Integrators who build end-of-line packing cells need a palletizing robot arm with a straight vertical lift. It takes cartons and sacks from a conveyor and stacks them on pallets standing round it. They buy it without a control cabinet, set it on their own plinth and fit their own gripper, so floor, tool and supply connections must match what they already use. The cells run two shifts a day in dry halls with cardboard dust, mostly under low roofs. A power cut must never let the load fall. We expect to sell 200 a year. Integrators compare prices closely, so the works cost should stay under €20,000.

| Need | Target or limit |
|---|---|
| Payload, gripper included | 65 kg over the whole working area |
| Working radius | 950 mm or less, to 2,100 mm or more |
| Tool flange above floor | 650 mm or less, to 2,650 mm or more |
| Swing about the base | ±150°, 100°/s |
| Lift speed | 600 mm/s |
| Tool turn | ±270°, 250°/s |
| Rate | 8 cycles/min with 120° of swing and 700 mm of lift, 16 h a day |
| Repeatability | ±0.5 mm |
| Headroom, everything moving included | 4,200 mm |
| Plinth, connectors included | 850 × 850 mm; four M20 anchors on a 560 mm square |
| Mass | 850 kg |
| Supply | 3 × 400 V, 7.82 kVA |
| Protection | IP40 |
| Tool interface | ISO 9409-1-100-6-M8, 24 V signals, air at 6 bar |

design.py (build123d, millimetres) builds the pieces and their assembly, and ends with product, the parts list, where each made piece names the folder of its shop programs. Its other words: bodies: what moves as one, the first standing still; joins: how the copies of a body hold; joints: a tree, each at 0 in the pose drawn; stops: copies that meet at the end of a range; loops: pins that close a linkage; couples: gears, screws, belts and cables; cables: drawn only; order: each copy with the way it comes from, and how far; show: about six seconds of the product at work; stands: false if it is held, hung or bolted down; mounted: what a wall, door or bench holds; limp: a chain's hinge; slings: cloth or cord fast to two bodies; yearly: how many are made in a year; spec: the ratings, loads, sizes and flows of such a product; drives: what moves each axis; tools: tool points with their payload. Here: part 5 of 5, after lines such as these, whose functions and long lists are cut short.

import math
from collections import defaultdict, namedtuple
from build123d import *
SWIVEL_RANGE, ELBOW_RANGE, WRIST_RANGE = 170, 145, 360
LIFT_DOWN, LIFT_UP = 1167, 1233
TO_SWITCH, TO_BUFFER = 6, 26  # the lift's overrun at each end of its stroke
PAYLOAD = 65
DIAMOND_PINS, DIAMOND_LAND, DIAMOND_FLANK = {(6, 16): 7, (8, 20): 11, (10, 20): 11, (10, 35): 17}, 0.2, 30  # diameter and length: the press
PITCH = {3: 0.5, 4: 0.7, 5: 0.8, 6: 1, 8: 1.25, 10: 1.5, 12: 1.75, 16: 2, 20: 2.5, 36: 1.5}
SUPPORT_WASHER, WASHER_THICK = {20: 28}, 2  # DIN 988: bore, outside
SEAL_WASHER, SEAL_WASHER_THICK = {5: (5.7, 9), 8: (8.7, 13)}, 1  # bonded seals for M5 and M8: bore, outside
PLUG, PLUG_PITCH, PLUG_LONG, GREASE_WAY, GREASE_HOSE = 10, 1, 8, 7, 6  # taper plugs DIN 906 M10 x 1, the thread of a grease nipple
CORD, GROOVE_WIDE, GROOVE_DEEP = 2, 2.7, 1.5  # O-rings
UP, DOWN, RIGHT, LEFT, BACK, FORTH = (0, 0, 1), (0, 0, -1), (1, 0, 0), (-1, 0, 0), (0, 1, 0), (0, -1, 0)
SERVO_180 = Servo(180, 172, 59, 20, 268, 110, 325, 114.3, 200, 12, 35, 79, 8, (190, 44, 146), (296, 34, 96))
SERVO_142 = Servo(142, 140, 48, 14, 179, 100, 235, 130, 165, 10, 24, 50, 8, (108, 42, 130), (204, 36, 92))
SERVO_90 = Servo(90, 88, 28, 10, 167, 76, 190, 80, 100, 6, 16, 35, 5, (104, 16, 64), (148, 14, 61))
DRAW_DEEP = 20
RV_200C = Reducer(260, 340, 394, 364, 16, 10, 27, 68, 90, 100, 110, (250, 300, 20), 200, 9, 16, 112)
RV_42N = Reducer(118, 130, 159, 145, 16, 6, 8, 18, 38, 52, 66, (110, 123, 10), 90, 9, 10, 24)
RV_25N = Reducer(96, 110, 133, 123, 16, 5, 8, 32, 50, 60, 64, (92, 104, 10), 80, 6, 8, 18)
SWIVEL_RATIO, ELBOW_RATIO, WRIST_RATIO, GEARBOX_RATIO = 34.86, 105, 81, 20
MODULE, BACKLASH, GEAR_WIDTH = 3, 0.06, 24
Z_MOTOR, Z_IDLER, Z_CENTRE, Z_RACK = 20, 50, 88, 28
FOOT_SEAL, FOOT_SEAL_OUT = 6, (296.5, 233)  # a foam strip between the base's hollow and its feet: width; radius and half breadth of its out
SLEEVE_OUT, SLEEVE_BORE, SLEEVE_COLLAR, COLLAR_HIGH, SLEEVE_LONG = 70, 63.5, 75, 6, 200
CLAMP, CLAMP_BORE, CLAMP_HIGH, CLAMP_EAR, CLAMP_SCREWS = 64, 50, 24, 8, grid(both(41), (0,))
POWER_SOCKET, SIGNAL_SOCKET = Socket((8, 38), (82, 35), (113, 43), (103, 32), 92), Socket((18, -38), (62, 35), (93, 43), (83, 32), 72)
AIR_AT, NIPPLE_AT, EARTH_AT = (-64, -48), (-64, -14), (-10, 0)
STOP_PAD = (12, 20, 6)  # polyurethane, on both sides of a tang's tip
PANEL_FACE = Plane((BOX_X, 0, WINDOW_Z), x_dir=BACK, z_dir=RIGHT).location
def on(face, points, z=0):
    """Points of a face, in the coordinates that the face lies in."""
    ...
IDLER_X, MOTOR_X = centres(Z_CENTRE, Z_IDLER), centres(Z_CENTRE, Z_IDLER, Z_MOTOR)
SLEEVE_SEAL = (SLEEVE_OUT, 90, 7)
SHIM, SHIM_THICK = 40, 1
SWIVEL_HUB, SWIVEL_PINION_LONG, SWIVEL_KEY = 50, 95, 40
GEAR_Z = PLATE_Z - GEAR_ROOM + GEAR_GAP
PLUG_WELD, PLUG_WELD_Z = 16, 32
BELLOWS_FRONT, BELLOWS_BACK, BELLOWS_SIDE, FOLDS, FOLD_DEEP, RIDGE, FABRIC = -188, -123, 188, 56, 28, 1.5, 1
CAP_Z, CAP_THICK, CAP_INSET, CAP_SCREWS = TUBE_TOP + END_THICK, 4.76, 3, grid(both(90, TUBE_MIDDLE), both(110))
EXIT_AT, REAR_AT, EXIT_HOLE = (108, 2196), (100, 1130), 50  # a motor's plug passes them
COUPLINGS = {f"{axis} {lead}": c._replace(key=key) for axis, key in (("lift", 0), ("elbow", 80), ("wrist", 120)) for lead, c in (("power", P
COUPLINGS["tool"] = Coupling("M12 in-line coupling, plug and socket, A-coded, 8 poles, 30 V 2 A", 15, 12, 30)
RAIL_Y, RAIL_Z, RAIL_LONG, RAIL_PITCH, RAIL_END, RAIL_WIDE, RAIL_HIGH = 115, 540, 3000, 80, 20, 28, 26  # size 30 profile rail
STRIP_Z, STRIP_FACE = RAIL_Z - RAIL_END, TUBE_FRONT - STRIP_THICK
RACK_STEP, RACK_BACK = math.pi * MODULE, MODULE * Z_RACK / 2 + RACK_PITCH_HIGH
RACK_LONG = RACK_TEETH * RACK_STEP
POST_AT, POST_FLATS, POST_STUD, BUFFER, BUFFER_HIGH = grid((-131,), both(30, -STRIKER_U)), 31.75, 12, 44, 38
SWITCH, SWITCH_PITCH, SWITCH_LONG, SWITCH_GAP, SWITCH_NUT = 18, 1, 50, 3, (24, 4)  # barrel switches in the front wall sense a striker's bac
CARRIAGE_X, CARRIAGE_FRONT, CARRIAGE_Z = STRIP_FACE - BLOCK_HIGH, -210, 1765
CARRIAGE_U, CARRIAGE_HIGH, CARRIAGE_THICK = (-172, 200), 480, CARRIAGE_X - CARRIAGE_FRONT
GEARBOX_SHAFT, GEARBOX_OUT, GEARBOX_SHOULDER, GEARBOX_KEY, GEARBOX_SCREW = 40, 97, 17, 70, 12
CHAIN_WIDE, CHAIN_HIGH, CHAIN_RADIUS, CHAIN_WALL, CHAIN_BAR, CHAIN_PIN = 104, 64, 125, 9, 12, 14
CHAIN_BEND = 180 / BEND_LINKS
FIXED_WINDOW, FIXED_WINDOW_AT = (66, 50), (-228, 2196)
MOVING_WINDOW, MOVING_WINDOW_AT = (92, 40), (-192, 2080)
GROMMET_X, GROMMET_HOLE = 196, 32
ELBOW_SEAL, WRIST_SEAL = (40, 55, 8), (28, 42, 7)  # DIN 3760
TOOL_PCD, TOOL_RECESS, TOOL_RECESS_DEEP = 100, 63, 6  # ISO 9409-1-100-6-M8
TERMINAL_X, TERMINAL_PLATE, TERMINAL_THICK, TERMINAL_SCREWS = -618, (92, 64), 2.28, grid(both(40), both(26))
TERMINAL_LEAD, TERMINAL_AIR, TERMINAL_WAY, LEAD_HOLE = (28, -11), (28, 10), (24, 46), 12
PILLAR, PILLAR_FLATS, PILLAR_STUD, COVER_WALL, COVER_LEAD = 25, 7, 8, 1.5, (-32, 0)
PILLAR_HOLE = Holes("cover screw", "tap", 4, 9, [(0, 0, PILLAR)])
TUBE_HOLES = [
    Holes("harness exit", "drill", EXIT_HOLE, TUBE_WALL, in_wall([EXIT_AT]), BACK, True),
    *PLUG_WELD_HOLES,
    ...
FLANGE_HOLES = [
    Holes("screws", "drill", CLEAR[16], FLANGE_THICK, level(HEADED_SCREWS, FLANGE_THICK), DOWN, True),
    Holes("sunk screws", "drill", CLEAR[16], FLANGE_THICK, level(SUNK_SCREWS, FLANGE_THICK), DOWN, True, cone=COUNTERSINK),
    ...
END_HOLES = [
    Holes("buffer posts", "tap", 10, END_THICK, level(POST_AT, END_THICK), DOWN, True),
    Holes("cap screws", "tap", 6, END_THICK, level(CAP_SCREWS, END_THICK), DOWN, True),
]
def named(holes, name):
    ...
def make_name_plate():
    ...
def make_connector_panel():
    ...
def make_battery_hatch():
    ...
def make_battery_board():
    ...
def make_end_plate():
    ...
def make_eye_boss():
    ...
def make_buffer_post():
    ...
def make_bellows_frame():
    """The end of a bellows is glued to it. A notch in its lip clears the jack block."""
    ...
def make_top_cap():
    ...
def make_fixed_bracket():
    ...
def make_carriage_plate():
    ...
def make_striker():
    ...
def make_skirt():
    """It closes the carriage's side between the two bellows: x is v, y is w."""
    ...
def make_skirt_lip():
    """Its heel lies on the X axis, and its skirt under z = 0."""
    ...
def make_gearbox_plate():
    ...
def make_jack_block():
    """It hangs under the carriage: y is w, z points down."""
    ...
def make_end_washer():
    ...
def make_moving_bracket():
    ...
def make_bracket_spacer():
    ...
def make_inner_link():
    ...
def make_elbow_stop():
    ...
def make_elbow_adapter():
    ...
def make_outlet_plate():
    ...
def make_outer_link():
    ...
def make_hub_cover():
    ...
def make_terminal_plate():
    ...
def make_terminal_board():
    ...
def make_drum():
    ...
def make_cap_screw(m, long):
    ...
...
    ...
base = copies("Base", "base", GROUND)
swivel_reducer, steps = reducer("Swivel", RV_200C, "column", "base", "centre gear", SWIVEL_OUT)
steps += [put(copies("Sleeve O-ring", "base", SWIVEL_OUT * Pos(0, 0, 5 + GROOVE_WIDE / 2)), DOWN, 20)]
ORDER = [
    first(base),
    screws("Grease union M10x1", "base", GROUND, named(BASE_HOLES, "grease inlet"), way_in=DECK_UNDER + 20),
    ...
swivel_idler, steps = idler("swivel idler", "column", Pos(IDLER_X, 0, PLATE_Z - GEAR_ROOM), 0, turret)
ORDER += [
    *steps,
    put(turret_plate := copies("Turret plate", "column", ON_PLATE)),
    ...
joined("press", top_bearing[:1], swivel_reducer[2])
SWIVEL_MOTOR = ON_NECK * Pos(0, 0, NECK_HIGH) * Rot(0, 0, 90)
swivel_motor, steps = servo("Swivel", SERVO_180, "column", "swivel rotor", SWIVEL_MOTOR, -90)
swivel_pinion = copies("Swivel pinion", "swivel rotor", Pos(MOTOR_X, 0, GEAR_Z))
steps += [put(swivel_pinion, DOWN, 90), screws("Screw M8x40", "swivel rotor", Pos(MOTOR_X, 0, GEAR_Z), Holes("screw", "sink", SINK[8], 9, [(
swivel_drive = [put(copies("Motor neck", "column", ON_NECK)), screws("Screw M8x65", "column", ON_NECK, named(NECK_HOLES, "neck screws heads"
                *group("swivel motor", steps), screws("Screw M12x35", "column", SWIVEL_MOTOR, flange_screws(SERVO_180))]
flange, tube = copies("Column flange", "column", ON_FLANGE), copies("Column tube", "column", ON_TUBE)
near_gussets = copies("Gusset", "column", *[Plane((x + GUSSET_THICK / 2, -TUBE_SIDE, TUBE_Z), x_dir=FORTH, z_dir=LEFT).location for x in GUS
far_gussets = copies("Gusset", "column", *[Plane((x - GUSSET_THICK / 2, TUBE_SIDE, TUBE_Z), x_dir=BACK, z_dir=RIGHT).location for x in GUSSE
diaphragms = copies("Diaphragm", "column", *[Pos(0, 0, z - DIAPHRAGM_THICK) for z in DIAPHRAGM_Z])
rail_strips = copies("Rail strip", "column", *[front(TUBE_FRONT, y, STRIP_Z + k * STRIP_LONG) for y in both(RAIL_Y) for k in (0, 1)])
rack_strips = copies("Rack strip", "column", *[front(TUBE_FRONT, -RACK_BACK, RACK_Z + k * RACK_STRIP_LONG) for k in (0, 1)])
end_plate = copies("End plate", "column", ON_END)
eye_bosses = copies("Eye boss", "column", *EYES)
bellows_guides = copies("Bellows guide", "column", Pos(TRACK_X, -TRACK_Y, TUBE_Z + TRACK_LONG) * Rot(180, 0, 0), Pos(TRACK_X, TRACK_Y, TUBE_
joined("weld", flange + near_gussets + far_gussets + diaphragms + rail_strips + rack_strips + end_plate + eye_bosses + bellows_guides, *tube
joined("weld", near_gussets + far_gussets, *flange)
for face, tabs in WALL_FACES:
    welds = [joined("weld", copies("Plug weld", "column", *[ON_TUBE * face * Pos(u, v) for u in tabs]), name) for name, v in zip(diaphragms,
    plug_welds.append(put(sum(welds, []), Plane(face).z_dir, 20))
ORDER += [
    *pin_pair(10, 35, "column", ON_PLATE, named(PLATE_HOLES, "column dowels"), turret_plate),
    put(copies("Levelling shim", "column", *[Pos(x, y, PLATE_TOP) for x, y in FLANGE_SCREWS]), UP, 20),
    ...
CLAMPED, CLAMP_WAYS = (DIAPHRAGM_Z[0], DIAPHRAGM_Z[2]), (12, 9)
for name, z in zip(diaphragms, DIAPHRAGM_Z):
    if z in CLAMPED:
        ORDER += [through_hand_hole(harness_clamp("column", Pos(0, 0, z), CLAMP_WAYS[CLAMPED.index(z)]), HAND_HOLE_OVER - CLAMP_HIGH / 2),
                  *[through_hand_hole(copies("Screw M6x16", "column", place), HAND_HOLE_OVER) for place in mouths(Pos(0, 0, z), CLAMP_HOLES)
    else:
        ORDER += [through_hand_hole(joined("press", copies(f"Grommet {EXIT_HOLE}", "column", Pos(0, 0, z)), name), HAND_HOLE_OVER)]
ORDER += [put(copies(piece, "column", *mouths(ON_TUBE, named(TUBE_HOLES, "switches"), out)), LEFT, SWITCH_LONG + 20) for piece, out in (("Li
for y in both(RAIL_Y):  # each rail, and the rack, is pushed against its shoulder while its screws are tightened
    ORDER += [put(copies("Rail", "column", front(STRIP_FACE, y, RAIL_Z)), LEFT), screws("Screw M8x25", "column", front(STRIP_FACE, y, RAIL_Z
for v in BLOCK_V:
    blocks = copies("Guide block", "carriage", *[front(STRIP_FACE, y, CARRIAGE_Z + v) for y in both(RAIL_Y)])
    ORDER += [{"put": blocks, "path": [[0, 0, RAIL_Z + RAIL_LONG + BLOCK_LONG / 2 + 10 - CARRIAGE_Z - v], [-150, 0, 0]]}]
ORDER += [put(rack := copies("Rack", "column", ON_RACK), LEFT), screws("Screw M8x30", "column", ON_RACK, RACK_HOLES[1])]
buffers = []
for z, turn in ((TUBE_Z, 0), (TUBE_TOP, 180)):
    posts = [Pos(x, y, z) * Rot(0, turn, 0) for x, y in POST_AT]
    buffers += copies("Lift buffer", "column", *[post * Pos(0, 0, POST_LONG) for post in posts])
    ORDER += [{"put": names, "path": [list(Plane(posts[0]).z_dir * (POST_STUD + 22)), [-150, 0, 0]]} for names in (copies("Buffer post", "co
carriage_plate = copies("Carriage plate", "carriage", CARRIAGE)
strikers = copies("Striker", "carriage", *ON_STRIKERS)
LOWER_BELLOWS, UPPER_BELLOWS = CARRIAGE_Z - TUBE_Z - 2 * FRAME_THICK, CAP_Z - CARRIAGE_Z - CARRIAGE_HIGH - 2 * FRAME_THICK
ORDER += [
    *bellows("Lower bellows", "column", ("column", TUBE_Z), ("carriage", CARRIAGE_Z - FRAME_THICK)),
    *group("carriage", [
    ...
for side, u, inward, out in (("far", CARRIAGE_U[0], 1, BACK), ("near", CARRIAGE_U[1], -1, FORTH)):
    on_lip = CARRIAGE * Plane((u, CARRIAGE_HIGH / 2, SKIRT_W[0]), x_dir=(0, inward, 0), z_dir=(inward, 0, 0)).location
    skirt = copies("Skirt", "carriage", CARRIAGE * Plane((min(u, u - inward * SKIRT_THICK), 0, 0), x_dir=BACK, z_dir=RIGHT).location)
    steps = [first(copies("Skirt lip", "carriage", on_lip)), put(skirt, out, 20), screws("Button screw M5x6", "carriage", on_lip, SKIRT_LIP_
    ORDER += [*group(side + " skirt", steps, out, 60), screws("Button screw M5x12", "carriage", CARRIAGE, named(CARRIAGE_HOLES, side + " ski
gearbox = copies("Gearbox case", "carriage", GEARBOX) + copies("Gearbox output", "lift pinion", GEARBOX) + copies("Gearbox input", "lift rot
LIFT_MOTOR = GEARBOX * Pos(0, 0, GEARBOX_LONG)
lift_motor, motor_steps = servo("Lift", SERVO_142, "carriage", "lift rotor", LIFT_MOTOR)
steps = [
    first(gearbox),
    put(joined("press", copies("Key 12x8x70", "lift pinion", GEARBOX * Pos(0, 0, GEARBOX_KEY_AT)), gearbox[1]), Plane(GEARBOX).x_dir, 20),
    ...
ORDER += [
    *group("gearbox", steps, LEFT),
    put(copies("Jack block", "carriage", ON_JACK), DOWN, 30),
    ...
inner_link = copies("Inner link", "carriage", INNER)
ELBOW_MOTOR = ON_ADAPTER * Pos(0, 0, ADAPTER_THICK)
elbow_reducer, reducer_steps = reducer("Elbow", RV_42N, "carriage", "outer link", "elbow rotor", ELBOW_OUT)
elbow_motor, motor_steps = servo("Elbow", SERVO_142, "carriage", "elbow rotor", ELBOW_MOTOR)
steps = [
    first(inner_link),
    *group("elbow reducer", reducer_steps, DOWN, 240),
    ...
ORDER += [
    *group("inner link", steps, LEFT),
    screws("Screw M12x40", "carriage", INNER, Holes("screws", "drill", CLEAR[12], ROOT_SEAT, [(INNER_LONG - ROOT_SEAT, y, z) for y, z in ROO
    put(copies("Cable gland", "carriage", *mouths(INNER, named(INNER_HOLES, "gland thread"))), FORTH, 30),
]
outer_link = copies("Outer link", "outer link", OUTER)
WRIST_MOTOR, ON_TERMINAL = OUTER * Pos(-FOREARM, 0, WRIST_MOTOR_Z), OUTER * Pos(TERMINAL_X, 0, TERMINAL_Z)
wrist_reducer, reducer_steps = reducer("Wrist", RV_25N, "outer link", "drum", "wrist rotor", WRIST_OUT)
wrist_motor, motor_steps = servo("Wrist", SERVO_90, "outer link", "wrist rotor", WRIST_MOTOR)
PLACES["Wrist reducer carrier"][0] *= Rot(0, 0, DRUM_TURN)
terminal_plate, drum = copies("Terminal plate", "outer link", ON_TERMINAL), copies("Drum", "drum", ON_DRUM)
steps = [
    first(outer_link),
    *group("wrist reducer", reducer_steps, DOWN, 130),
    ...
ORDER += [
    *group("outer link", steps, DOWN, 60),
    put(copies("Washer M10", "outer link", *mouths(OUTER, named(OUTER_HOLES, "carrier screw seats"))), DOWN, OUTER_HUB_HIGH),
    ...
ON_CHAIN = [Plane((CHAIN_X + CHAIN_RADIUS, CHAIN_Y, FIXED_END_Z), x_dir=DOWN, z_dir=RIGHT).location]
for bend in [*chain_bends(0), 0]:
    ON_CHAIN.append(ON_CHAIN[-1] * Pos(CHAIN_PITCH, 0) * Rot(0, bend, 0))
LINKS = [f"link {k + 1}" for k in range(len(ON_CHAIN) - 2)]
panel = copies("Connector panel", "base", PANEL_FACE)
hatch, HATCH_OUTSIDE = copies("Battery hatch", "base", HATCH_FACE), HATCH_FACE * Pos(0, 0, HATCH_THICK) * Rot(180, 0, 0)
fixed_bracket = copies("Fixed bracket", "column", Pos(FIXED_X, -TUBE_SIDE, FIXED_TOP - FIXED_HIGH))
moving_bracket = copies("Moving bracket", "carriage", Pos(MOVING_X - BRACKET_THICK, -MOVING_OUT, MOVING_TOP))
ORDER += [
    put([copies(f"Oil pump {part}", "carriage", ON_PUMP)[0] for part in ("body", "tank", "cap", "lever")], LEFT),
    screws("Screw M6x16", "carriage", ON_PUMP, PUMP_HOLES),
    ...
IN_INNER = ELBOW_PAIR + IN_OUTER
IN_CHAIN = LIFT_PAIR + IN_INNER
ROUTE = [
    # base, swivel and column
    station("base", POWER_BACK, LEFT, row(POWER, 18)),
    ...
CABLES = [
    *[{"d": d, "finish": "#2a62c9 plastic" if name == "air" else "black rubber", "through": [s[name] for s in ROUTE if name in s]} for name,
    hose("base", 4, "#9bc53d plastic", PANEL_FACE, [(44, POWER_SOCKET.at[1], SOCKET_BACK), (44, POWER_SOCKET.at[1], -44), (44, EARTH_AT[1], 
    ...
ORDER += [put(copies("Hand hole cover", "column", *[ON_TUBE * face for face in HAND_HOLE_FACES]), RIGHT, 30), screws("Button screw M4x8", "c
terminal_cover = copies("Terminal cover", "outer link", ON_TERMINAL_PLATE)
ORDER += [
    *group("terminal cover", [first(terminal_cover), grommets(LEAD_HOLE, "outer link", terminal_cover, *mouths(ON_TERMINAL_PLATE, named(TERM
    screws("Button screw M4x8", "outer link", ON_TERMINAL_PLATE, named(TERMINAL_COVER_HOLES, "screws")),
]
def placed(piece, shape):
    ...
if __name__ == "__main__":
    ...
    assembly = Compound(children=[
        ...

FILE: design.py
        *placed("End plate", make_end_plate()),  # End plate
        *placed("Eye boss", make_eye_boss()),  # Eye boss
        *placed("Eye bolt", make_eye_bolt()),  # Eye bolt
        *placed("Grommet 50", make_grommet(EXIT_HOLE)),  # Grommet 50
        *placed("Grommet 63.5", make_grommet(SLEEVE_BORE)),  # Grommet 63.5
        *placed("Grommet 32", make_grommet(GROMMET_HOLE)),  # Grommet 32
        *placed("Grommet 66x50", make_window_grommet(FIXED_WINDOW)),  # Grommet 66x50
        *placed("Grommet 92x40", make_window_grommet(MOVING_WINDOW)),  # Grommet 92x40
        *placed("Grommet 12", make_grommet(LEAD_HOLE)),  # Grommet 12
        *placed("Rail", make_rail()),  # Rail
        *placed("Guide block", make_guide_block()),  # Guide block
        *placed("Rack", make_rack()),  # Rack
        *placed("Limit switch", make_limit_switch()),  # Limit switch
        *placed("Switch nut", make_nut(SWITCH, *SWITCH_NUT)),  # Switch nut
        *placed("Buffer post", make_buffer_post()),  # Buffer post
        *placed("Lift buffer", make_lift_buffer()),  # Lift buffer
        *placed("Top cap", make_top_cap()),  # Top cap
        *placed("Carriage plate", make_carriage_plate()),  # Carriage plate
        *placed("Striker", make_striker()),  # Striker
        *placed("Bellows frame", make_bellows_frame()),  # Bellows frame
        *placed("Lower bellows", make_bellows(LOWER_BELLOWS)),  # Lower bellows
        *placed("Upper bellows", make_bellows(UPPER_BELLOWS)),  # Upper bellows
        *placed("Skirt", make_skirt()),  # Skirt
        *placed("Skirt lip", make_skirt_lip()),  # Skirt lip
        *placed("Gearbox plate", make_gearbox_plate()),  # Gearbox plate
        *placed("Jack block", make_jack_block()),  # Jack block
        *placed("Lift pinion", make_lift_pinion()),  # Lift pinion
        *placed("End washer", make_end_washer()),  # End washer
        *placed("Gearbox case", make_gearbox_case()),  # Gearbox case
        *placed("Gearbox output", make_gearbox_output()),  # Gearbox output
        *placed("Gearbox input", make_gearbox_input()),  # Gearbox input
        *placed("Lift motor case", make_servo_case(SERVO_142)),  # Lift motor case
        *placed("Lift motor stator", make_servo_stator(SERVO_142)),  # Lift motor stator
        *placed("Lift motor brake", make_servo_brake(SERVO_142)),  # Lift motor brake
        *placed("Lift motor encoder", make_servo_encoder(SERVO_142)),  # Lift motor encoder
        *placed("Lift motor rotor", make_servo_rotor(SERVO_142)),  # Lift motor rotor
        *placed("Inner link", make_inner_link()),  # Inner link
        *placed("Elbow stop", make_elbow_stop()),  # Elbow stop
        *placed("Elbow reducer case", make_reducer_case(RV_42N)),  # Elbow reducer case
        *placed("Elbow main bearing", make_reducer_bearing(RV_42N)),  # Elbow main bearing
        *placed("Elbow reducer carrier", make_reducer_carrier(RV_42N)),  # Elbow reducer carrier
        *placed("Elbow reducer input", make_keyed_input(RV_42N, SERVO_142, ELBOW_SEAL[0], ELBOW_FACE)),  # Elbow reducer input
        *placed("Elbow O-ring", make_o_ring(RV_42N.body - 2 * GROOVE_DEEP)),  # Elbow O-ring
        *placed("Elbow motor case", make_servo_case(SERVO_142)),  # Elbow motor case
        *placed("Elbow motor stator", make_servo_stator(SERVO_142)),  # Elbow motor stator
        *placed("Elbow motor brake", make_servo_brake(SERVO_142)),  # Elbow motor brake
        *placed("Elbow motor encoder", make_servo_encoder(SERVO_142)),  # Elbow motor encoder
        *placed("Elbow motor rotor", make_servo_rotor(SERVO_142)),  # Elbow motor rotor
        *placed("Elbow adapter", make_elbow_adapter()),  # Elbow adapter
        *placed("Elbow seal", make_lip_seal(*ELBOW_SEAL)),  # Elbow seal
        *placed("Outlet plate", make_outlet_plate()),  # Outlet plate
        *placed("Cable outlet", make_cable_outlet()),  # Cable outlet
        *placed("Cable gland", make_gland()),  # Cable gland
        *placed("Outer link", make_outer_link()),  # Outer link
        *placed("Wrist reducer case", make_reducer_case(RV_25N)),  # Wrist reducer case
        *placed("Wrist main bearing", make_reducer_bearing(RV_25N)),  # Wrist main bearing
        *placed("Wrist reducer carrier", make_reducer_carrier(RV_25N)),  # Wrist reducer carrier
        *placed("Wrist reducer input", make_keyed_input(RV_25N, SERVO_90, WRIST_SEAL[0], WRIST_FACE)),  # Wrist reducer input
        *placed("Wrist O-ring", make_o_ring(RV_25N.body - 2 * GROOVE_DEEP)),  # Wrist O-ring
        *placed("Wrist motor case", make_servo_case(SERVO_90)),  # Wrist motor case
        *placed("Wrist motor stator", make_servo_stator(SERVO_90)),  # Wrist motor stator
        *placed("Wrist motor brake", make_servo_brake(SERVO_90)),  # Wrist motor brake
        *placed("Wrist motor encoder", make_servo_encoder(SERVO_90)),  # Wrist motor encoder
        *placed("Wrist motor rotor", make_servo_rotor(SERVO_90)),  # Wrist motor rotor
        *placed("Terminal plate", make_terminal_plate()),  # Terminal plate
        *placed("Drum", make_drum()),  # Drum
        *placed("Wrist seal", make_lip_seal(*WRIST_SEAL)),  # Wrist seal
        *placed("Terminal board", make_terminal_board()),  # Terminal board
        *placed("Terminal cover", make_terminal_cover()),  # Terminal cover
        *placed("Pillar M4x25", make_pillar()),  # Pillar M4x25
        *placed("Air fitting", make_air_fitting()),  # Air fitting
        *placed("Grease nipple", make_air_fitting()),  # Grease nipple
        *placed("Air fitting nut", make_nut(12, 18, 6)),  # Air fitting nut
        *placed("Hub cover", make_hub_cover()),  # Hub cover
        *placed("Connector panel", make_connector_panel()),  # Connector panel
        *placed("Oil pump body", make_pump_body()),  # Oil pump body
        *placed("Oil pump tank", make_pump_tank()),  # Oil pump tank
        *placed("Oil pump cap", make_pump_cap()),  # Oil pump cap
        *placed("Oil pump lever", make_pump_lever()),  # Oil pump lever
        *placed("Oil distributor", make_distributor()),  # Oil distributor
        *placed("Fixed bracket", make_fixed_bracket()),  # Fixed bracket
        *placed("Bracket spacer", make_bracket_spacer()),  # Bracket spacer

        *placed("Moving bracket", make_moving_bracket()),  # Moving bracket
        *placed("Fixed chain end", make_fixed_chain_end()),  # Fixed chain end
        *placed("Moving chain end", make_moving_chain_end()),  # Moving chain end
        *placed("Chain link", make_chain_link()),  # Chain link
        *placed("Lift power coupling", make_coupling("lift power")),  # Lift power coupling
        *placed("Lift encoder coupling", make_coupling("lift encoder")),  # Lift encoder coupling
        *placed("Elbow power coupling", make_coupling("elbow power")),  # Elbow power coupling
        *placed("Elbow encoder coupling", make_coupling("elbow encoder")),  # Elbow encoder coupling
        *placed("Wrist power coupling", make_coupling("wrist power")),  # Wrist power coupling
        *placed("Wrist encoder coupling", make_coupling("wrist encoder")),  # Wrist encoder coupling
        *placed("Tool coupling", make_coupling("tool")),  # Tool coupling
        *placed("Cradle 9", make_cradle(IN_CHAIN)),  # Cradle 9
        *placed("Cradle 6", make_cradle(IN_INNER[::-1])),  # Cradle 6
        *placed("Earth lock washer", make_ring(4.3, 8, 0.5)),  # Earth lock washer
        *placed("Earth lug", make_earth_lug()),  # Earth lug
        *placed("Battery board", make_battery_board()),  # Battery board
        *placed("Battery hatch", make_battery_hatch()),  # Battery hatch
        *placed("Power socket", make_socket(POWER_SOCKET)),  # Power socket
        *placed("Signal socket", make_socket(SIGNAL_SOCKET)),  # Signal socket
        *placed("Name plate", make_name_plate()),  # Name plate
        *placed("Button screw M3x6", make_button_screw(3, 6)),  # Button screw M3x6
        *placed("Button screw M4x6", make_button_screw(4, 6)),  # Button screw M4x6
        *placed("Button screw M4x8", make_button_screw(4, 8)),  # Button screw M4x8
        *placed("Button screw M4x12", make_button_screw(4, 12)),  # Button screw M4x12
        *placed("Button screw M5x6", make_button_screw(5, 6)),  # Button screw M5x6
        *placed("Button screw M5x12", make_button_screw(5, 12)),  # Button screw M5x12
        *placed("Button screw M6x12", make_button_screw(6, 12)),  # Button screw M6x12
        *placed("Button screw M6x16", make_button_screw(6, 16)),  # Button screw M6x16
        *placed("Button screw M10x25", make_button_screw(10, 25)),  # Button screw M10x25
        *placed("Diamond pin 6x16", make_diamond_pin(6, 16)),  # Diamond pin 6x16
        *placed("Diamond pin 8x20", make_diamond_pin(8, 20)),  # Diamond pin 8x20
        *placed("Diamond pin 10x20", make_diamond_pin(10, 20)),  # Diamond pin 10x20
        *placed("Diamond pin 10x35", make_diamond_pin(10, 35)),  # Diamond pin 10x35
        *placed("Dowel 10x35", make_dowel(10, 35)),  # Dowel 10x35
        *placed("Grease plug M10x1", make_set_screw(PLUG, PLUG_LONG)),  # Grease plug M10x1
        *placed("Key 5x5x22", make_key(16, 22)),  # Key 5x5x22
        *placed("Key 8x7x36", make_key(24, 36)),  # Key 8x7x36
        *placed("Key 10x8x40", make_key(35, SWIVEL_KEY)),  # Key 10x8x40
        *placed("Key 12x8x70", make_key(GEARBOX_SHAFT, GEARBOX_KEY)),  # Key 12x8x70
        *placed("Nut M8", make_nut(8, 13, 4)),  # Nut M8
        *placed("Screw M4x8", make_cap_screw(4, 8)),  # Screw M4x8
        *placed("Screw M5x8", make_cap_screw(5, 8)),  # Screw M5x8
        *placed("Screw M5x12", make_cap_screw(5, 12)),  # Screw M5x12
        *placed("Screw M5x30", make_cap_screw(5, 30)),  # Screw M5x30
        *placed("Screw M5x65", make_cap_screw(5, 65)),  # Screw M5x65
        *placed("Screw M6x12", make_cap_screw(6, 12)),  # Screw M6x12
        *placed("Screw M6x16", make_cap_screw(6, 16)),  # Screw M6x16
        *placed("Screw M6x20", make_cap_screw(6, 20)),  # Screw M6x20
        *placed("Screw M6x25", make_cap_screw(6, 25)),  # Screw M6x25
        *placed("Screw M6x35", make_cap_screw(6, 35)),  # Screw M6x35
        *placed("Screw M8x25", make_cap_screw(8, 25)),  # Screw M8x25
        *placed("Screw M8x30", make_cap_screw(8, 30)),  # Screw M8x30
        *placed("Screw M8x40", make_cap_screw(8, 40)),  # Screw M8x40
        *placed("Screw M8x50", make_cap_screw(8, 50)),  # Screw M8x50
        *placed("Screw M8x65", make_cap_screw(8, 65)),  # Screw M8x65
        *placed("Screw M8x70", make_cap_screw(8, 70)),  # Screw M8x70
        *placed("Screw M8x160", make_cap_screw(8, 160)),  # Screw M8x160
        *placed("Screw M10x30", make_cap_screw(10, 30)),  # Screw M10x30
        *placed("Screw M10x35", make_cap_screw(10, 35)),  # Screw M10x35
        *placed("Screw M10x40", make_cap_screw(10, 40)),  # Screw M10x40
        *placed("Screw M10x100", make_cap_screw(10, 100)),  # Screw M10x100
        *placed("Screw M12x30", make_cap_screw(12, 30)),  # Screw M12x30
        *placed("Screw M12x35", make_cap_screw(12, 35)),  # Screw M12x35
        *placed("Screw M12x40", make_cap_screw(12, 40)),  # Screw M12x40
        *placed("Screw M12x60", make_cap_screw(12, 60)),  # Screw M12x60
        *placed("Screw M16x40", make_cap_screw(16, 40)),  # Screw M16x40
        *placed("Screw M16x110", make_cap_screw(16, 110)),  # Screw M16x110
        *placed("Screw M20x55", make_cap_screw(20, 55)),  # Screw M20x55
        *placed("Seal washer M5", make_ring(*SEAL_WASHER[5], SEAL_WASHER_THICK)),  # Seal washer M5
        *placed("Seal washer M8", make_ring(*SEAL_WASHER[8], SEAL_WASHER_THICK)),  # Seal washer M8
        *placed("Set screw M8x25", make_set_screw(8, 25)),  # Set screw M8x25
        *placed("Sunk screw M16x35", make_sunk_screw(16, 35)),  # Sunk screw M16x35
        *placed("Standoff M3x6", make_standoff(6)),  # Standoff M3x6
        *placed("Standoff M3x10", make_standoff(10)),  # Standoff M3x10
        *placed("Washer M10", make_ring(10.5, 20, 2)),  # Washer M10
        *placed("Washer M16", make_ring(17, 30, 3)),  # Washer M16
    ])


# ================================================================ the product
RED, BLACK = "#e3211f paint", "#161616 paint"


def made(material, finish, *names):
    return {name: {"folder": name.lower().replace(" ", "_"), "material": material, "finish": finish} for name in names}


def unit(bought, finish, grams, material="steel", threads=()):
    return {"bought": bought, "finish": finish, "material": material, "grams": grams, **({"threads": list(threads)} if threads else {})}


def thread(male, d, start, end, pitch=None):
    return {"male": male, "d": d, "pitch": pitch or PITCH[d], "from": list(start), "to": list(end)}


def tapped(*families):
    return [thread(False, h.d, p, Vector(p) + Vector(h.way) * h.depth, h.fine) for h in families if h.kind == "tap" for p in h.spots]


def stud(d, long, pitch=None):
    return [thread(True, d, (0, 0, 0), (0, 0, -long), pitch)]


def servo_pieces(size, s, bought, grams):
    threads = [thread(False, s.draw, (0, 0, -s.out), (0, 0, DRAW_DEEP - s.out))]
    looks = (("case", "#1b1b1b paint", "aluminium"), ("stator", "copper", "steel"), ("brake", "blackened steel", "steel"), ("encoder", "grey plastic", "PBT-GF30"), ("rotor", "steel", "steel"))
    return {f"{size} motor {part}": unit(bought, finish, g, material, threads if part == "rotor" else ()) for (part, finish, material), g in zip(looks, grams)}


def reducer_pieces(joint, r, bought, grams, input_threads=()):
    case, carrier = reducer_holes(r)
    return {
        f"{joint} reducer case": unit(bought, "steel", grams[0], threads=tapped(*case)),
        f"{joint} main bearing": unit(bought, "chrome", grams[1]),
        f"{joint} reducer carrier": unit(bought, "blackened steel", grams[2], threads=tapped(*carrier)),
        f"{joint} reducer input": unit(bought, "steel", grams[3], threads=input_threads),
        f"{joint} O-ring": {"bought": f"ORING {r.body - 2 * GROOVE_DEEP:g}x{CORD}"},
    }


STANDARDS = {"Screw": "ISO4762", "Button screw": "ISO7380", "Set screw": "ISO4026", "Nut": "ISO4035", "Dowel": "ISO2338", "Washer": "ISO7089", "Standoff": "STANDOFF"}
CLAMP_NAME = f"split flange clamp {CLAMP_BORE} mm with two captive M5 screws, and a slit multi-hole insert with a hole for each lead"
PUMP = "hand oil pump 0.6 l, 8 cm3 a stroke"
CHAIN_NAME = f"cable chain {CHAIN_WIDE} x {CHAIN_HIGH}, radius {CHAIN_RADIUS},"
SWIVEL_MOTOR_NAME = "AC servo motor, frame 180, 400 V 3 kW, 9.55 N m at 3000 rpm, 24 V brake, absolute encoder, thermal protector, oil seal on the shaft"
GEARBOX_NAME = "planetary gearbox, size 142, 20:1, 540 N m, taper roller bearings for 12.5 kN radial, keyed input 24"
BELLOWS_NAME = f"way bellows, coated fabric with a hooked PVC stiffener in each fold, {2 * BELLOWS_SIDE} x {BELLOWS_BACK - BELLOWS_FRONT}, {FOLDS} folds, 130 to 2690 long"
PIECES = {
    **made("ductile iron", BLACK, "Base"),
    **made("ductile iron", RED, "Inner link"),
    **made("aluminium A356", RED, "Outer link"),
    **made("aluminium A356", BLACK, "Turret"),
    **made("mild steel S235", RED, "Column flange", "Gusset", "Diaphragm", "Rail strip", "Rack strip", "End plate", "Eye boss", "Bellows guide"),
    **made("structural steel S355", RED, "Column tube", "Elbow stop"),
    **made("mild steel S235", BLACK, "Turret plate", "Top cap", "Connector panel", "Terminal plate", "Battery hatch", "Bellows frame"),
    **made("structural steel S355", BLACK, "Fixed bracket", "Moving bracket", "Swivel stop"),
    **made("steel DC01", "#232323 paint", "Skirt"),
    **made("steel DC01", RED, "Hub cover", "Hand hole cover"),
    **made("mild steel S235", "zinc steel", "Outlet plate", "Jack block"),
    **made("mild steel S235", "steel", "Cable sleeve"),
    **made("mild steel S235", "blackened steel", "Gearbox plate", "Striker"),
    **made("free-cutting steel 11SMnPb30", "blackened steel", "Buffer post", "Bracket spacer", "End washer"),
    **made("steel C45", "blackened steel", "Drum"),
    # The gears are finish-hobbed to quality 7 in heat-treated bar, so that no quench distorts them, and gas-nitrided, which no step names; a maker with a gear grinder case-hardens them
    **made("alloy steel 42CrMo4", "steel", "Swivel pinion", "Idler", "Centre gear", "Idler pin"),
    **made("aluminium 6061-T6", "#1a1a1a paint", "Motor neck", "Carriage plate"),
    **made("aluminium 6061-T6", "aluminium", "Elbow adapter"),
    **made("aluminium 6063-T6", "aluminium", "Skirt lip"),
    **made("aluminium 5052-H32", "#3a3a3a paint", "Name plate"),
    **made("FR4", "green", "Battery board", "Terminal board"),
    **servo_pieces("Swivel", SERVO_180, SWIVEL_MOTOR_NAME, (5000, 6500, 2600, 200, 4700)),
    "Swivel motor seal": unit(SWIVEL_MOTOR_NAME, "black rubber", 15, "rubber NBR"),
    **servo_pieces("Lift", SERVO_142, "AC servo motor, frame 142, 400 V 2.5 kW, 7.96 N m at 3000 rpm, 24 V brake 18 N m, absolute encoder, thermal protector", (2800, 4000, 1500, 150, 2400)),
    **servo_pieces("Elbow", SERVO_142, "AC servo motor, frame 142, 400 V 1.5 kW, 4.77 N m at 3000 rpm, 24 V brake, absolute encoder, thermal protector", (2800, 3300, 1300, 150, 2100)),
    **servo_pieces("Wrist", SERVO_90, "AC servo motor, frame 90, 400 V 0.75 kW, 1.8 N m at 4000 rpm, 24 V brake, absolute encoder, thermal protector, angled sockets with plugs", (900, 1200, 500, 100, 700)),
    **reducer_pieces("Swivel", RV_200C, "hollow cycloidal reducer, RV-200C class, 34.86:1, 1960 N m, tilt 8820 N m", (17000, 2700, 29500, 3700), tapped(INPUT_HOLES)),
    **reducer_pieces("Elbow", RV_42N, "cycloidal reducer, RV-42N class, with long keyed input gear, 105:1, 412 N m, tilt 1660 N m", (1800, 190, 4100, 750)),
    **reducer_pieces("Wrist", RV_25N, "cycloidal reducer, RV-25N class, with keyed input gear, 81:1, 245 N m, tilt 784 N m", (1100, 140, 2400, 230)),
    "Gearbox case": unit(GEARBOX_NAME, "aluminium", 8000, "aluminium", tapped(*GEARBOX_HOLES)),
    "Gearbox output": unit(GEARBOX_NAME, "steel", 7000, threads=tapped(GEARBOX_END_HOLE)),
    "Gearbox input": unit(GEARBOX_NAME, "steel", 700),
    "Lift pinion": unit(f"rack pinion, module {MODULE}, {Z_RACK} teeth, hardened and ground, bore {GEARBOX_SHAFT} with keyway", "steel", 1650),
    **{name: unit(BELLOWS_NAME, "#232323 plastic", 1600, "fabric") for name in ("Lower bellows", "Upper bellows")},
    "Rail": unit(f"profile rail HGR30 x {RAIL_LONG}", "steel", 13400),
    "Guide block": unit("ball guide block HGH30CA, preloaded, with wipers", "steel", 880, threads=tapped(BLOCK_HOLES)),
    "Rack": unit(f"spur rack, module {MODULE}, 29 x 29 x {RACK_LONG:.0f}, hardened and ground", "steel", 14500),
    **{f"Bearing 6004 {side} ring": {"bought": "BEARING 6004"} for side in ("inner", "outer")},
    **{f"Bearing 6816 {side} ring": unit("thin-section ball bearing 6816, 80 x 100 x 10, open", "steel", grams) for side, grams in (("inner", 60), ("outer", 90))},
    "Sleeve O-ring": {"bought": f"ORING {SLEEVE_OUT}x{CORD}"},
    **{name: unit("lip seal DIN 3760 {} x {} x {}".format(*size), "black rubber", grams, "rubber NBR") for name, size, grams in (("Sleeve seal", SLEEVE_SEAL, 35), ("Elbow seal", ELBOW_SEAL, 15), ("Wrist seal", WRIST_SEAL, 10))},
    "Lift buffer": unit(f"polyurethane buffer {BUFFER} x {BUFFER_HIGH} with M8 stud, 165 J in 18 mm", "#d8b23a plastic", 80, "TPU", stud(8, 12)),
    "Stop pad": unit("self-adhesive polyurethane pad {} x {} x {}".format(*STOP_PAD), "black rubber", 2, "TPU"),
    "Foot seal": unit(f"self-adhesive cellular rubber strip {FOOT_SEAL} wide, 6 thick, 1.8 m", "black rubber", 10, "rubber EPDM"),
    "Terminal cover": unit("printed polyamide cover {} x {} x {}".format(*TERMINAL_PLATE, PILLAR + COVER_WALL), "black plastic", 22, "PA6"),
    "Pillar M4x25": unit(f"hexagon pillar M4 x {PILLAR} with M4 x {PILLAR_STUD} stud", "zinc steel", 8, threads=[*stud(4, PILLAR_STUD), *tapped(PILLAR_HOLE)]),
    "Eye bolt": unit("swivelling eye bolt M20, 2.3 t", "zinc steel", 450, threads=stud(20, 30)),
    "Limit switch": unit("inductive proximity switch M18 x 1 x 50, 24 V, PNP normally closed, 8 mm", "chrome", 45, "brass", stud(SWITCH, SWITCH_LONG, SWITCH_PITCH)),
    "Switch nut": unit("lock nut M18 x 1", "chrome", 8, "brass", [thread(False, SWITCH, (0, 0, 0), (0, 0, SWITCH_NUT[1]), SWITCH_PITCH)]),
    **{f"Grommet {hole}": unit(f"split push-in cable grommet for a {hole} mm hole", "black rubber", round(hole / 5), "rubber EPDM") for hole in (SLEEVE_BORE, EXIT_HOLE, GROMMET_HOLE, LEAD_HOLE)},
    **{"Grommet {}x{}".format(*size): unit("split edge grommet for a {} x {} window".format(*size), "black rubber", 12, "rubber EPDM") for size in (FIXED_WINDOW, MOVING_WINDOW)},
    "Harness clamp": unit(CLAMP_NAME, "black plastic", 70, "PA6-GF30"),
    **{f"Clamp insert {ways}": unit(CLAMP_NAME, "black rubber", 70, "rubber NBR") for ways in CLAMP_WAYS},
    **{f"{lead.capitalize()} coupling": unit(c.kind + f", key at {c.key} degrees" * (lead != "tool"), "chrome", c.grams, "zinc") for lead, c in COUPLINGS.items()},
    **{f"Diamond pin {d}x{long}": unit(f"diamond locating pin {d} x {long}, hardened and ground, press shank {d} m6 x {pressed}, head f7", "steel", round(0.005 * d * d * long)) for (d, long), pressed in DIAMOND_PINS.items()},
    "Levelling shim": unit(f"laminated shim 17 x {SHIM} x {SHIM_THICK}, peels in layers of 0.05", "steel", 8, "stainless steel 304"),
    "Plug weld": unit(f"MIG wire G3Si1, a plug weld of {PLUG_WELD} mm", RED, 10, "mild steel S235"),
    **{f"Cradle {ways}": unit(f"stacking clamp block, {ways} ways sized to their couplings, with M6 brass inserts", "black plastic", 12 * ways, "PA6", tapped(CRADLE_HOLES)) for ways in (6, 9)},
    "Grease plug M10x1": unit("taper plug DIN 906 M10 x 1", "zinc steel", 4, threads=stud(PLUG, PLUG_LONG, PLUG_PITCH)),
    "Grease union M10x1": unit("straight union for 6 mm grease hose, M10 x 1 taper", "zinc steel", 14, threads=stud(PLUG, PLUG_LONG, PLUG_PITCH)),
    "Grease nipple": unit("bulkhead grease nipple for 6 mm hose, M12 x 1", "zinc steel", 20, threads=[thread(True, 12, (0, 0, 0), (0, 0, 14), 1)]),
    "Sunk screw M16x35": unit("countersunk socket screw ISO 10642 M16 x 35", "zinc steel", 70, threads=[thread(True, 16, (0, 0, -9), (0, 0, -35))]),
    "Cable outlet": unit("conduit outlet M36 x 1.5 with strain relief", "black plastic", 90, "PA6", stud(36, 9)),
    "Cable gland": unit("split multi-cable gland M36 x 1.5", "black plastic", 55, "PA6", stud(36, 11)),
    "Power socket": unit("keyed heavy-duty modular bulkhead socket, size 16 B, two levers, 500 V: 6 contacts 40 A, 6 of 16 A, 12 of 10 A and earth", "grey paint", 380, "aluminium"),
    "Signal socket": unit("keyed heavy-duty bulkhead socket, size 10 B, two levers, 42 contacts 10 A", "grey paint", 260, "aluminium"),
    "Air fitting": unit("push-in bulkhead union for 6 mm hose, M12 x 1", "chrome", 20, "brass", [thread(True, 12, (0, 0, 0), (0, 0, 14), 1)]),
    "Air fitting nut": {"bought": "ISO4035 M12x1"},
    "Oil pump body": unit(PUMP, "aluminium", 800, "aluminium"),
    "Oil pump tank": unit(PUMP, "#2a1c12 plastic", 350, "PA6"),
    "Oil pump cap": unit(PUMP, "aluminium", 150, "aluminium"),
    "Oil pump lever": unit(PUMP, "blackened steel", 110),
    "Oil distributor": unit("metering oil distributor, six outlets", "aluminium", 520, "aluminium"),
    "Chain link": unit(CHAIN_NAME + " link", "#222222 plastic", 120, "PA6-GF30"),
    "Fixed chain end": unit(CHAIN_NAME + " end with pins, brass inserts and strain-relief comb", "#222222 plastic", 200, "PA6-GF30", tapped(FIXED_END_HOLES)),
    "Moving chain end": unit(CHAIN_NAME + " end with eyes, brass inserts and strain-relief comb", "#222222 plastic", 290, "PA6-GF30", tapped(MOVING_END_HOLES)),
    "Earth lug": unit("earth ring lug M4, 4 mm2", "tin", 2, "copper"),
    "Earth lock washer": unit("toothed lock washer DIN 6798 A M4", "zinc steel", 0.15),
    **{f"Support washer {bore}": unit(f"support washer DIN 988 S {bore} x {outside} x {WASHER_THICK}", "steel", round(outside / 5)) for bore, outside in SUPPORT_WASHER.items()},
    **{f"Seal washer M{m}": unit(f"bonded seal washer {bore} x {outside} x {SEAL_WASHER_THICK}, steel with an NBR lip", "zinc steel", round(outside / 30, 1)) for m, (bore, outside) in SEAL_WASHER.items()},
    **{name: unit(f"parallel key DIN 6885 A {name.split()[-1]}, C45K", "steel", round(math.prod(map(int, name.split()[-1].split("x"))) * 0.0075)) for name in PLACES if name.startswith("Key ")},
    **{name: {"bought": f"{STANDARDS[kind]} {size}", "finish": "zinc steel"} for name in PLACES for kind, _, size in [name.rpartition(" ")] if kind in STANDARDS},
}
PIECES["Diaphragm"]["set"] = True
PIECES["Buffer post"]["threads"] = stud(10, POST_STUD)
PIECES["End plate"]["threads"] = tapped(named(END_HOLES, "buffer posts"))
PIECES["Column tube"]["threads"] = tapped(named(TUBE_HOLES, "switches"))
PIECES["Column flange"]["threads"] = tapped(named(FLANGE_HOLES, "buffer posts"))


def hinge(name, on_body, moves, frame, sweep=None):
    return {"name": name, "type": "hinge", "on": on_body, "moves": moves, "at": list(frame.position), "axis": [round(v) for v in Plane(frame).z_dir], **({"range": [-sweep, sweep]} if sweep else {})}


def couple(follows, drive, ratio, follower, driver, bought=False):
    return {"follows": follows, "drive": drive, "ratio": ratio, "between": [follower, driver], **({"unit": True} if bought else {})}


LOWEST, HIGHEST = -LIFT_DOWN - TO_BUFFER, LIFT_UP + TO_BUFFER
CHAIN_SLACK, SWINGING_LINKS, SHOW_STEPS = 4, 4, 8
# seconds, swivel, lift, elbow, wrist: down to the conveyor, lift the load, swing it over the pallet, set it down, return
CYCLE = [(0, 0, 0, 0, 0), (1.4, -20, -600, 55, -35), (0.8, -20, -300, 55, -35), (1.8, 100, 400, -95, 175), (0.7, 100, 150, -95, 175), (1.4, 0, 0, 0, 0)]


def show():
    """The axes start and stop softly, and the cable chain rolls with the lift."""
    moves = []
    for (_, *start), (seconds, *end) in zip(CYCLE, CYCLE[1:]):
        for step in range(1, SHOW_STEPS + 1):
            done = (3 - 2 * step / SHOW_STEPS) * (step / SHOW_STEPS) ** 2
            move = {axis: a + (b - a) * done for axis, a, b in zip(("swivel", "lift", "elbow", "wrist"), start, end)}
            move.update([(link, now - drawn) for link, now, drawn in zip(LINKS, chain_bends(move["lift"]), chain_bends(0))][SWINGING_LINKS:])
            moves.append({"move": {joint: round(v, 2) for joint, v in move.items()}, "seconds": seconds / SHOW_STEPS, "steady": True})
    return moves


product = {
    "name": "Column palletizer, 65 kg",
    "yearly": 200,
    "pieces": PIECES,
    "bodies": dict(BODIES),
    "joins": JOINS,
    "joints": [
        hinge("swivel", "base", "column", ON_TURRET, SWIVEL_RANGE),
        {"name": "lift", "type": "slide", "on": "column", "moves": "carriage", "at": [STRIP_FACE - RAIL_HIGH, 0, CARRIAGE_Z + CARRIAGE_HIGH / 2], "axis": list(UP), "range": [LOWEST, HIGHEST]},
        hinge("elbow", "carriage", "outer link", INNER, ELBOW_RANGE),
        hinge("wrist", "outer link", "drum", WRIST_OUT, WRIST_RANGE),
        hinge("centre gear", "column", "centre gear", Pos(0, 0, GEAR_Z)),
        hinge("swivel idler", "column", "swivel idler", Pos(IDLER_X, 0, GEAR_Z)),
        hinge("swivel rotor", "column", "swivel rotor", SWIVEL_MOTOR),
        hinge("lift pinion", "carriage", "lift pinion", GEARBOX),
        hinge("lift rotor", "carriage", "lift rotor", LIFT_MOTOR),
        hinge("elbow rotor", "carriage", "elbow rotor", ELBOW_MOTOR),
        hinge("wrist rotor", "outer link", "wrist rotor", WRIST_MOTOR),
        *[{"name": link, "type": "hinge", "on": before, "moves": link, "at": list(place.position), "axis": list(BACK), "range": [-bend - CHAIN_SLACK, CHAIN_BEND - bend + CHAIN_SLACK], "limp": True}
          for before, link, place, bend in zip(["column", *LINKS], LINKS, ON_CHAIN[1:], chain_bends(0))],
    ],
    "loops": [{"between": [LINKS[-1], "carriage"], "at": list(ON_CHAIN[-1].position), "axis": list(BACK)}],
    "stops": [{"joint": "lift", "at": LOWEST, "between": [strikers[0], buffers[0]]}, {"joint": "lift", "at": HIGHEST, "between": [strikers[1], buffers[2]]}],
    "slings": [[f"{name} bellows-1", "column", "carriage"] for name in ("Lower", "Upper")],
    "couples": [
        couple("centre gear", "swivel", -SWIVEL_RATIO, swivel_reducer[2], swivel_reducer[1], True),
        couple("swivel idler", "centre gear", -Z_CENTRE / Z_IDLER, swivel_idler, centre_gear[0]),
        couple("swivel rotor", "swivel idler", -Z_IDLER / Z_MOTOR, swivel_pinion[0], swivel_idler),
        couple("lift pinion", "lift", -360 / (RACK_STEP * Z_RACK), lift_pinion[0], rack[0]),
        couple("lift rotor", "lift pinion", GEARBOX_RATIO, gearbox[2], gearbox[1], True),
        couple("elbow rotor", "elbow", ELBOW_RATIO, elbow_reducer[2], elbow_reducer[1], True),
        couple("wrist rotor", "wrist", WRIST_RATIO, wrist_reducer[2], wrist_reducer[1], True),
    ],
    "drives": [
        {"joint": "swivel", "by": [swivel_motor[1], swivel_motor[-1]], "rated": 1150, "peak": 3450, "speed": 117, "brake": True},
        {"joint": "lift", "by": [lift_motor[1], lift_motor[-1]], "rated": 3410, "peak": 7500, "speed": 660, "brake": True},
        {"joint": "elbow", "by": [elbow_motor[1], elbow_motor[-1]], "rated": 400, "peak": 1029, "speed": 171, "brake": True},
        {"joint": "wrist", "by": [wrist_motor[1], wrist_motor[-1]], "rated": 115, "peak": 345, "speed": 296, "brake": True},
    ],

    "tools": [{"on": drum[0], "at": list(ON_DRUM.position), "payload_kg": PAYLOAD}],
    "cables": CABLES,
    "order": ORDER,
    "show": show(),
    "stands": False,  # four M20 anchors hold it to the floor
    "mounted": base,
    "spec": {"grams": 770000, "volts": 400, "watts": 7820, "ip": 40, "size": [None, None, CAP_Z + CAP_THICK], "mates": [[drum[0], f"PCD {TOOL_PCD}"]],
             "flows": [{"of": "air", "bar": 6, "in": on(PANEL_FACE, [AIR_AT], 15)[0], "out": on(ON_TERMINAL, [TERMINAL_AIR], 15)[0], "bore": 4}],
             "loads": [{"on": drum[0], "newtons": round(PAYLOAD * 9.81), "way": list(DOWN), "at": list(ON_DRUM.position)}]},
}
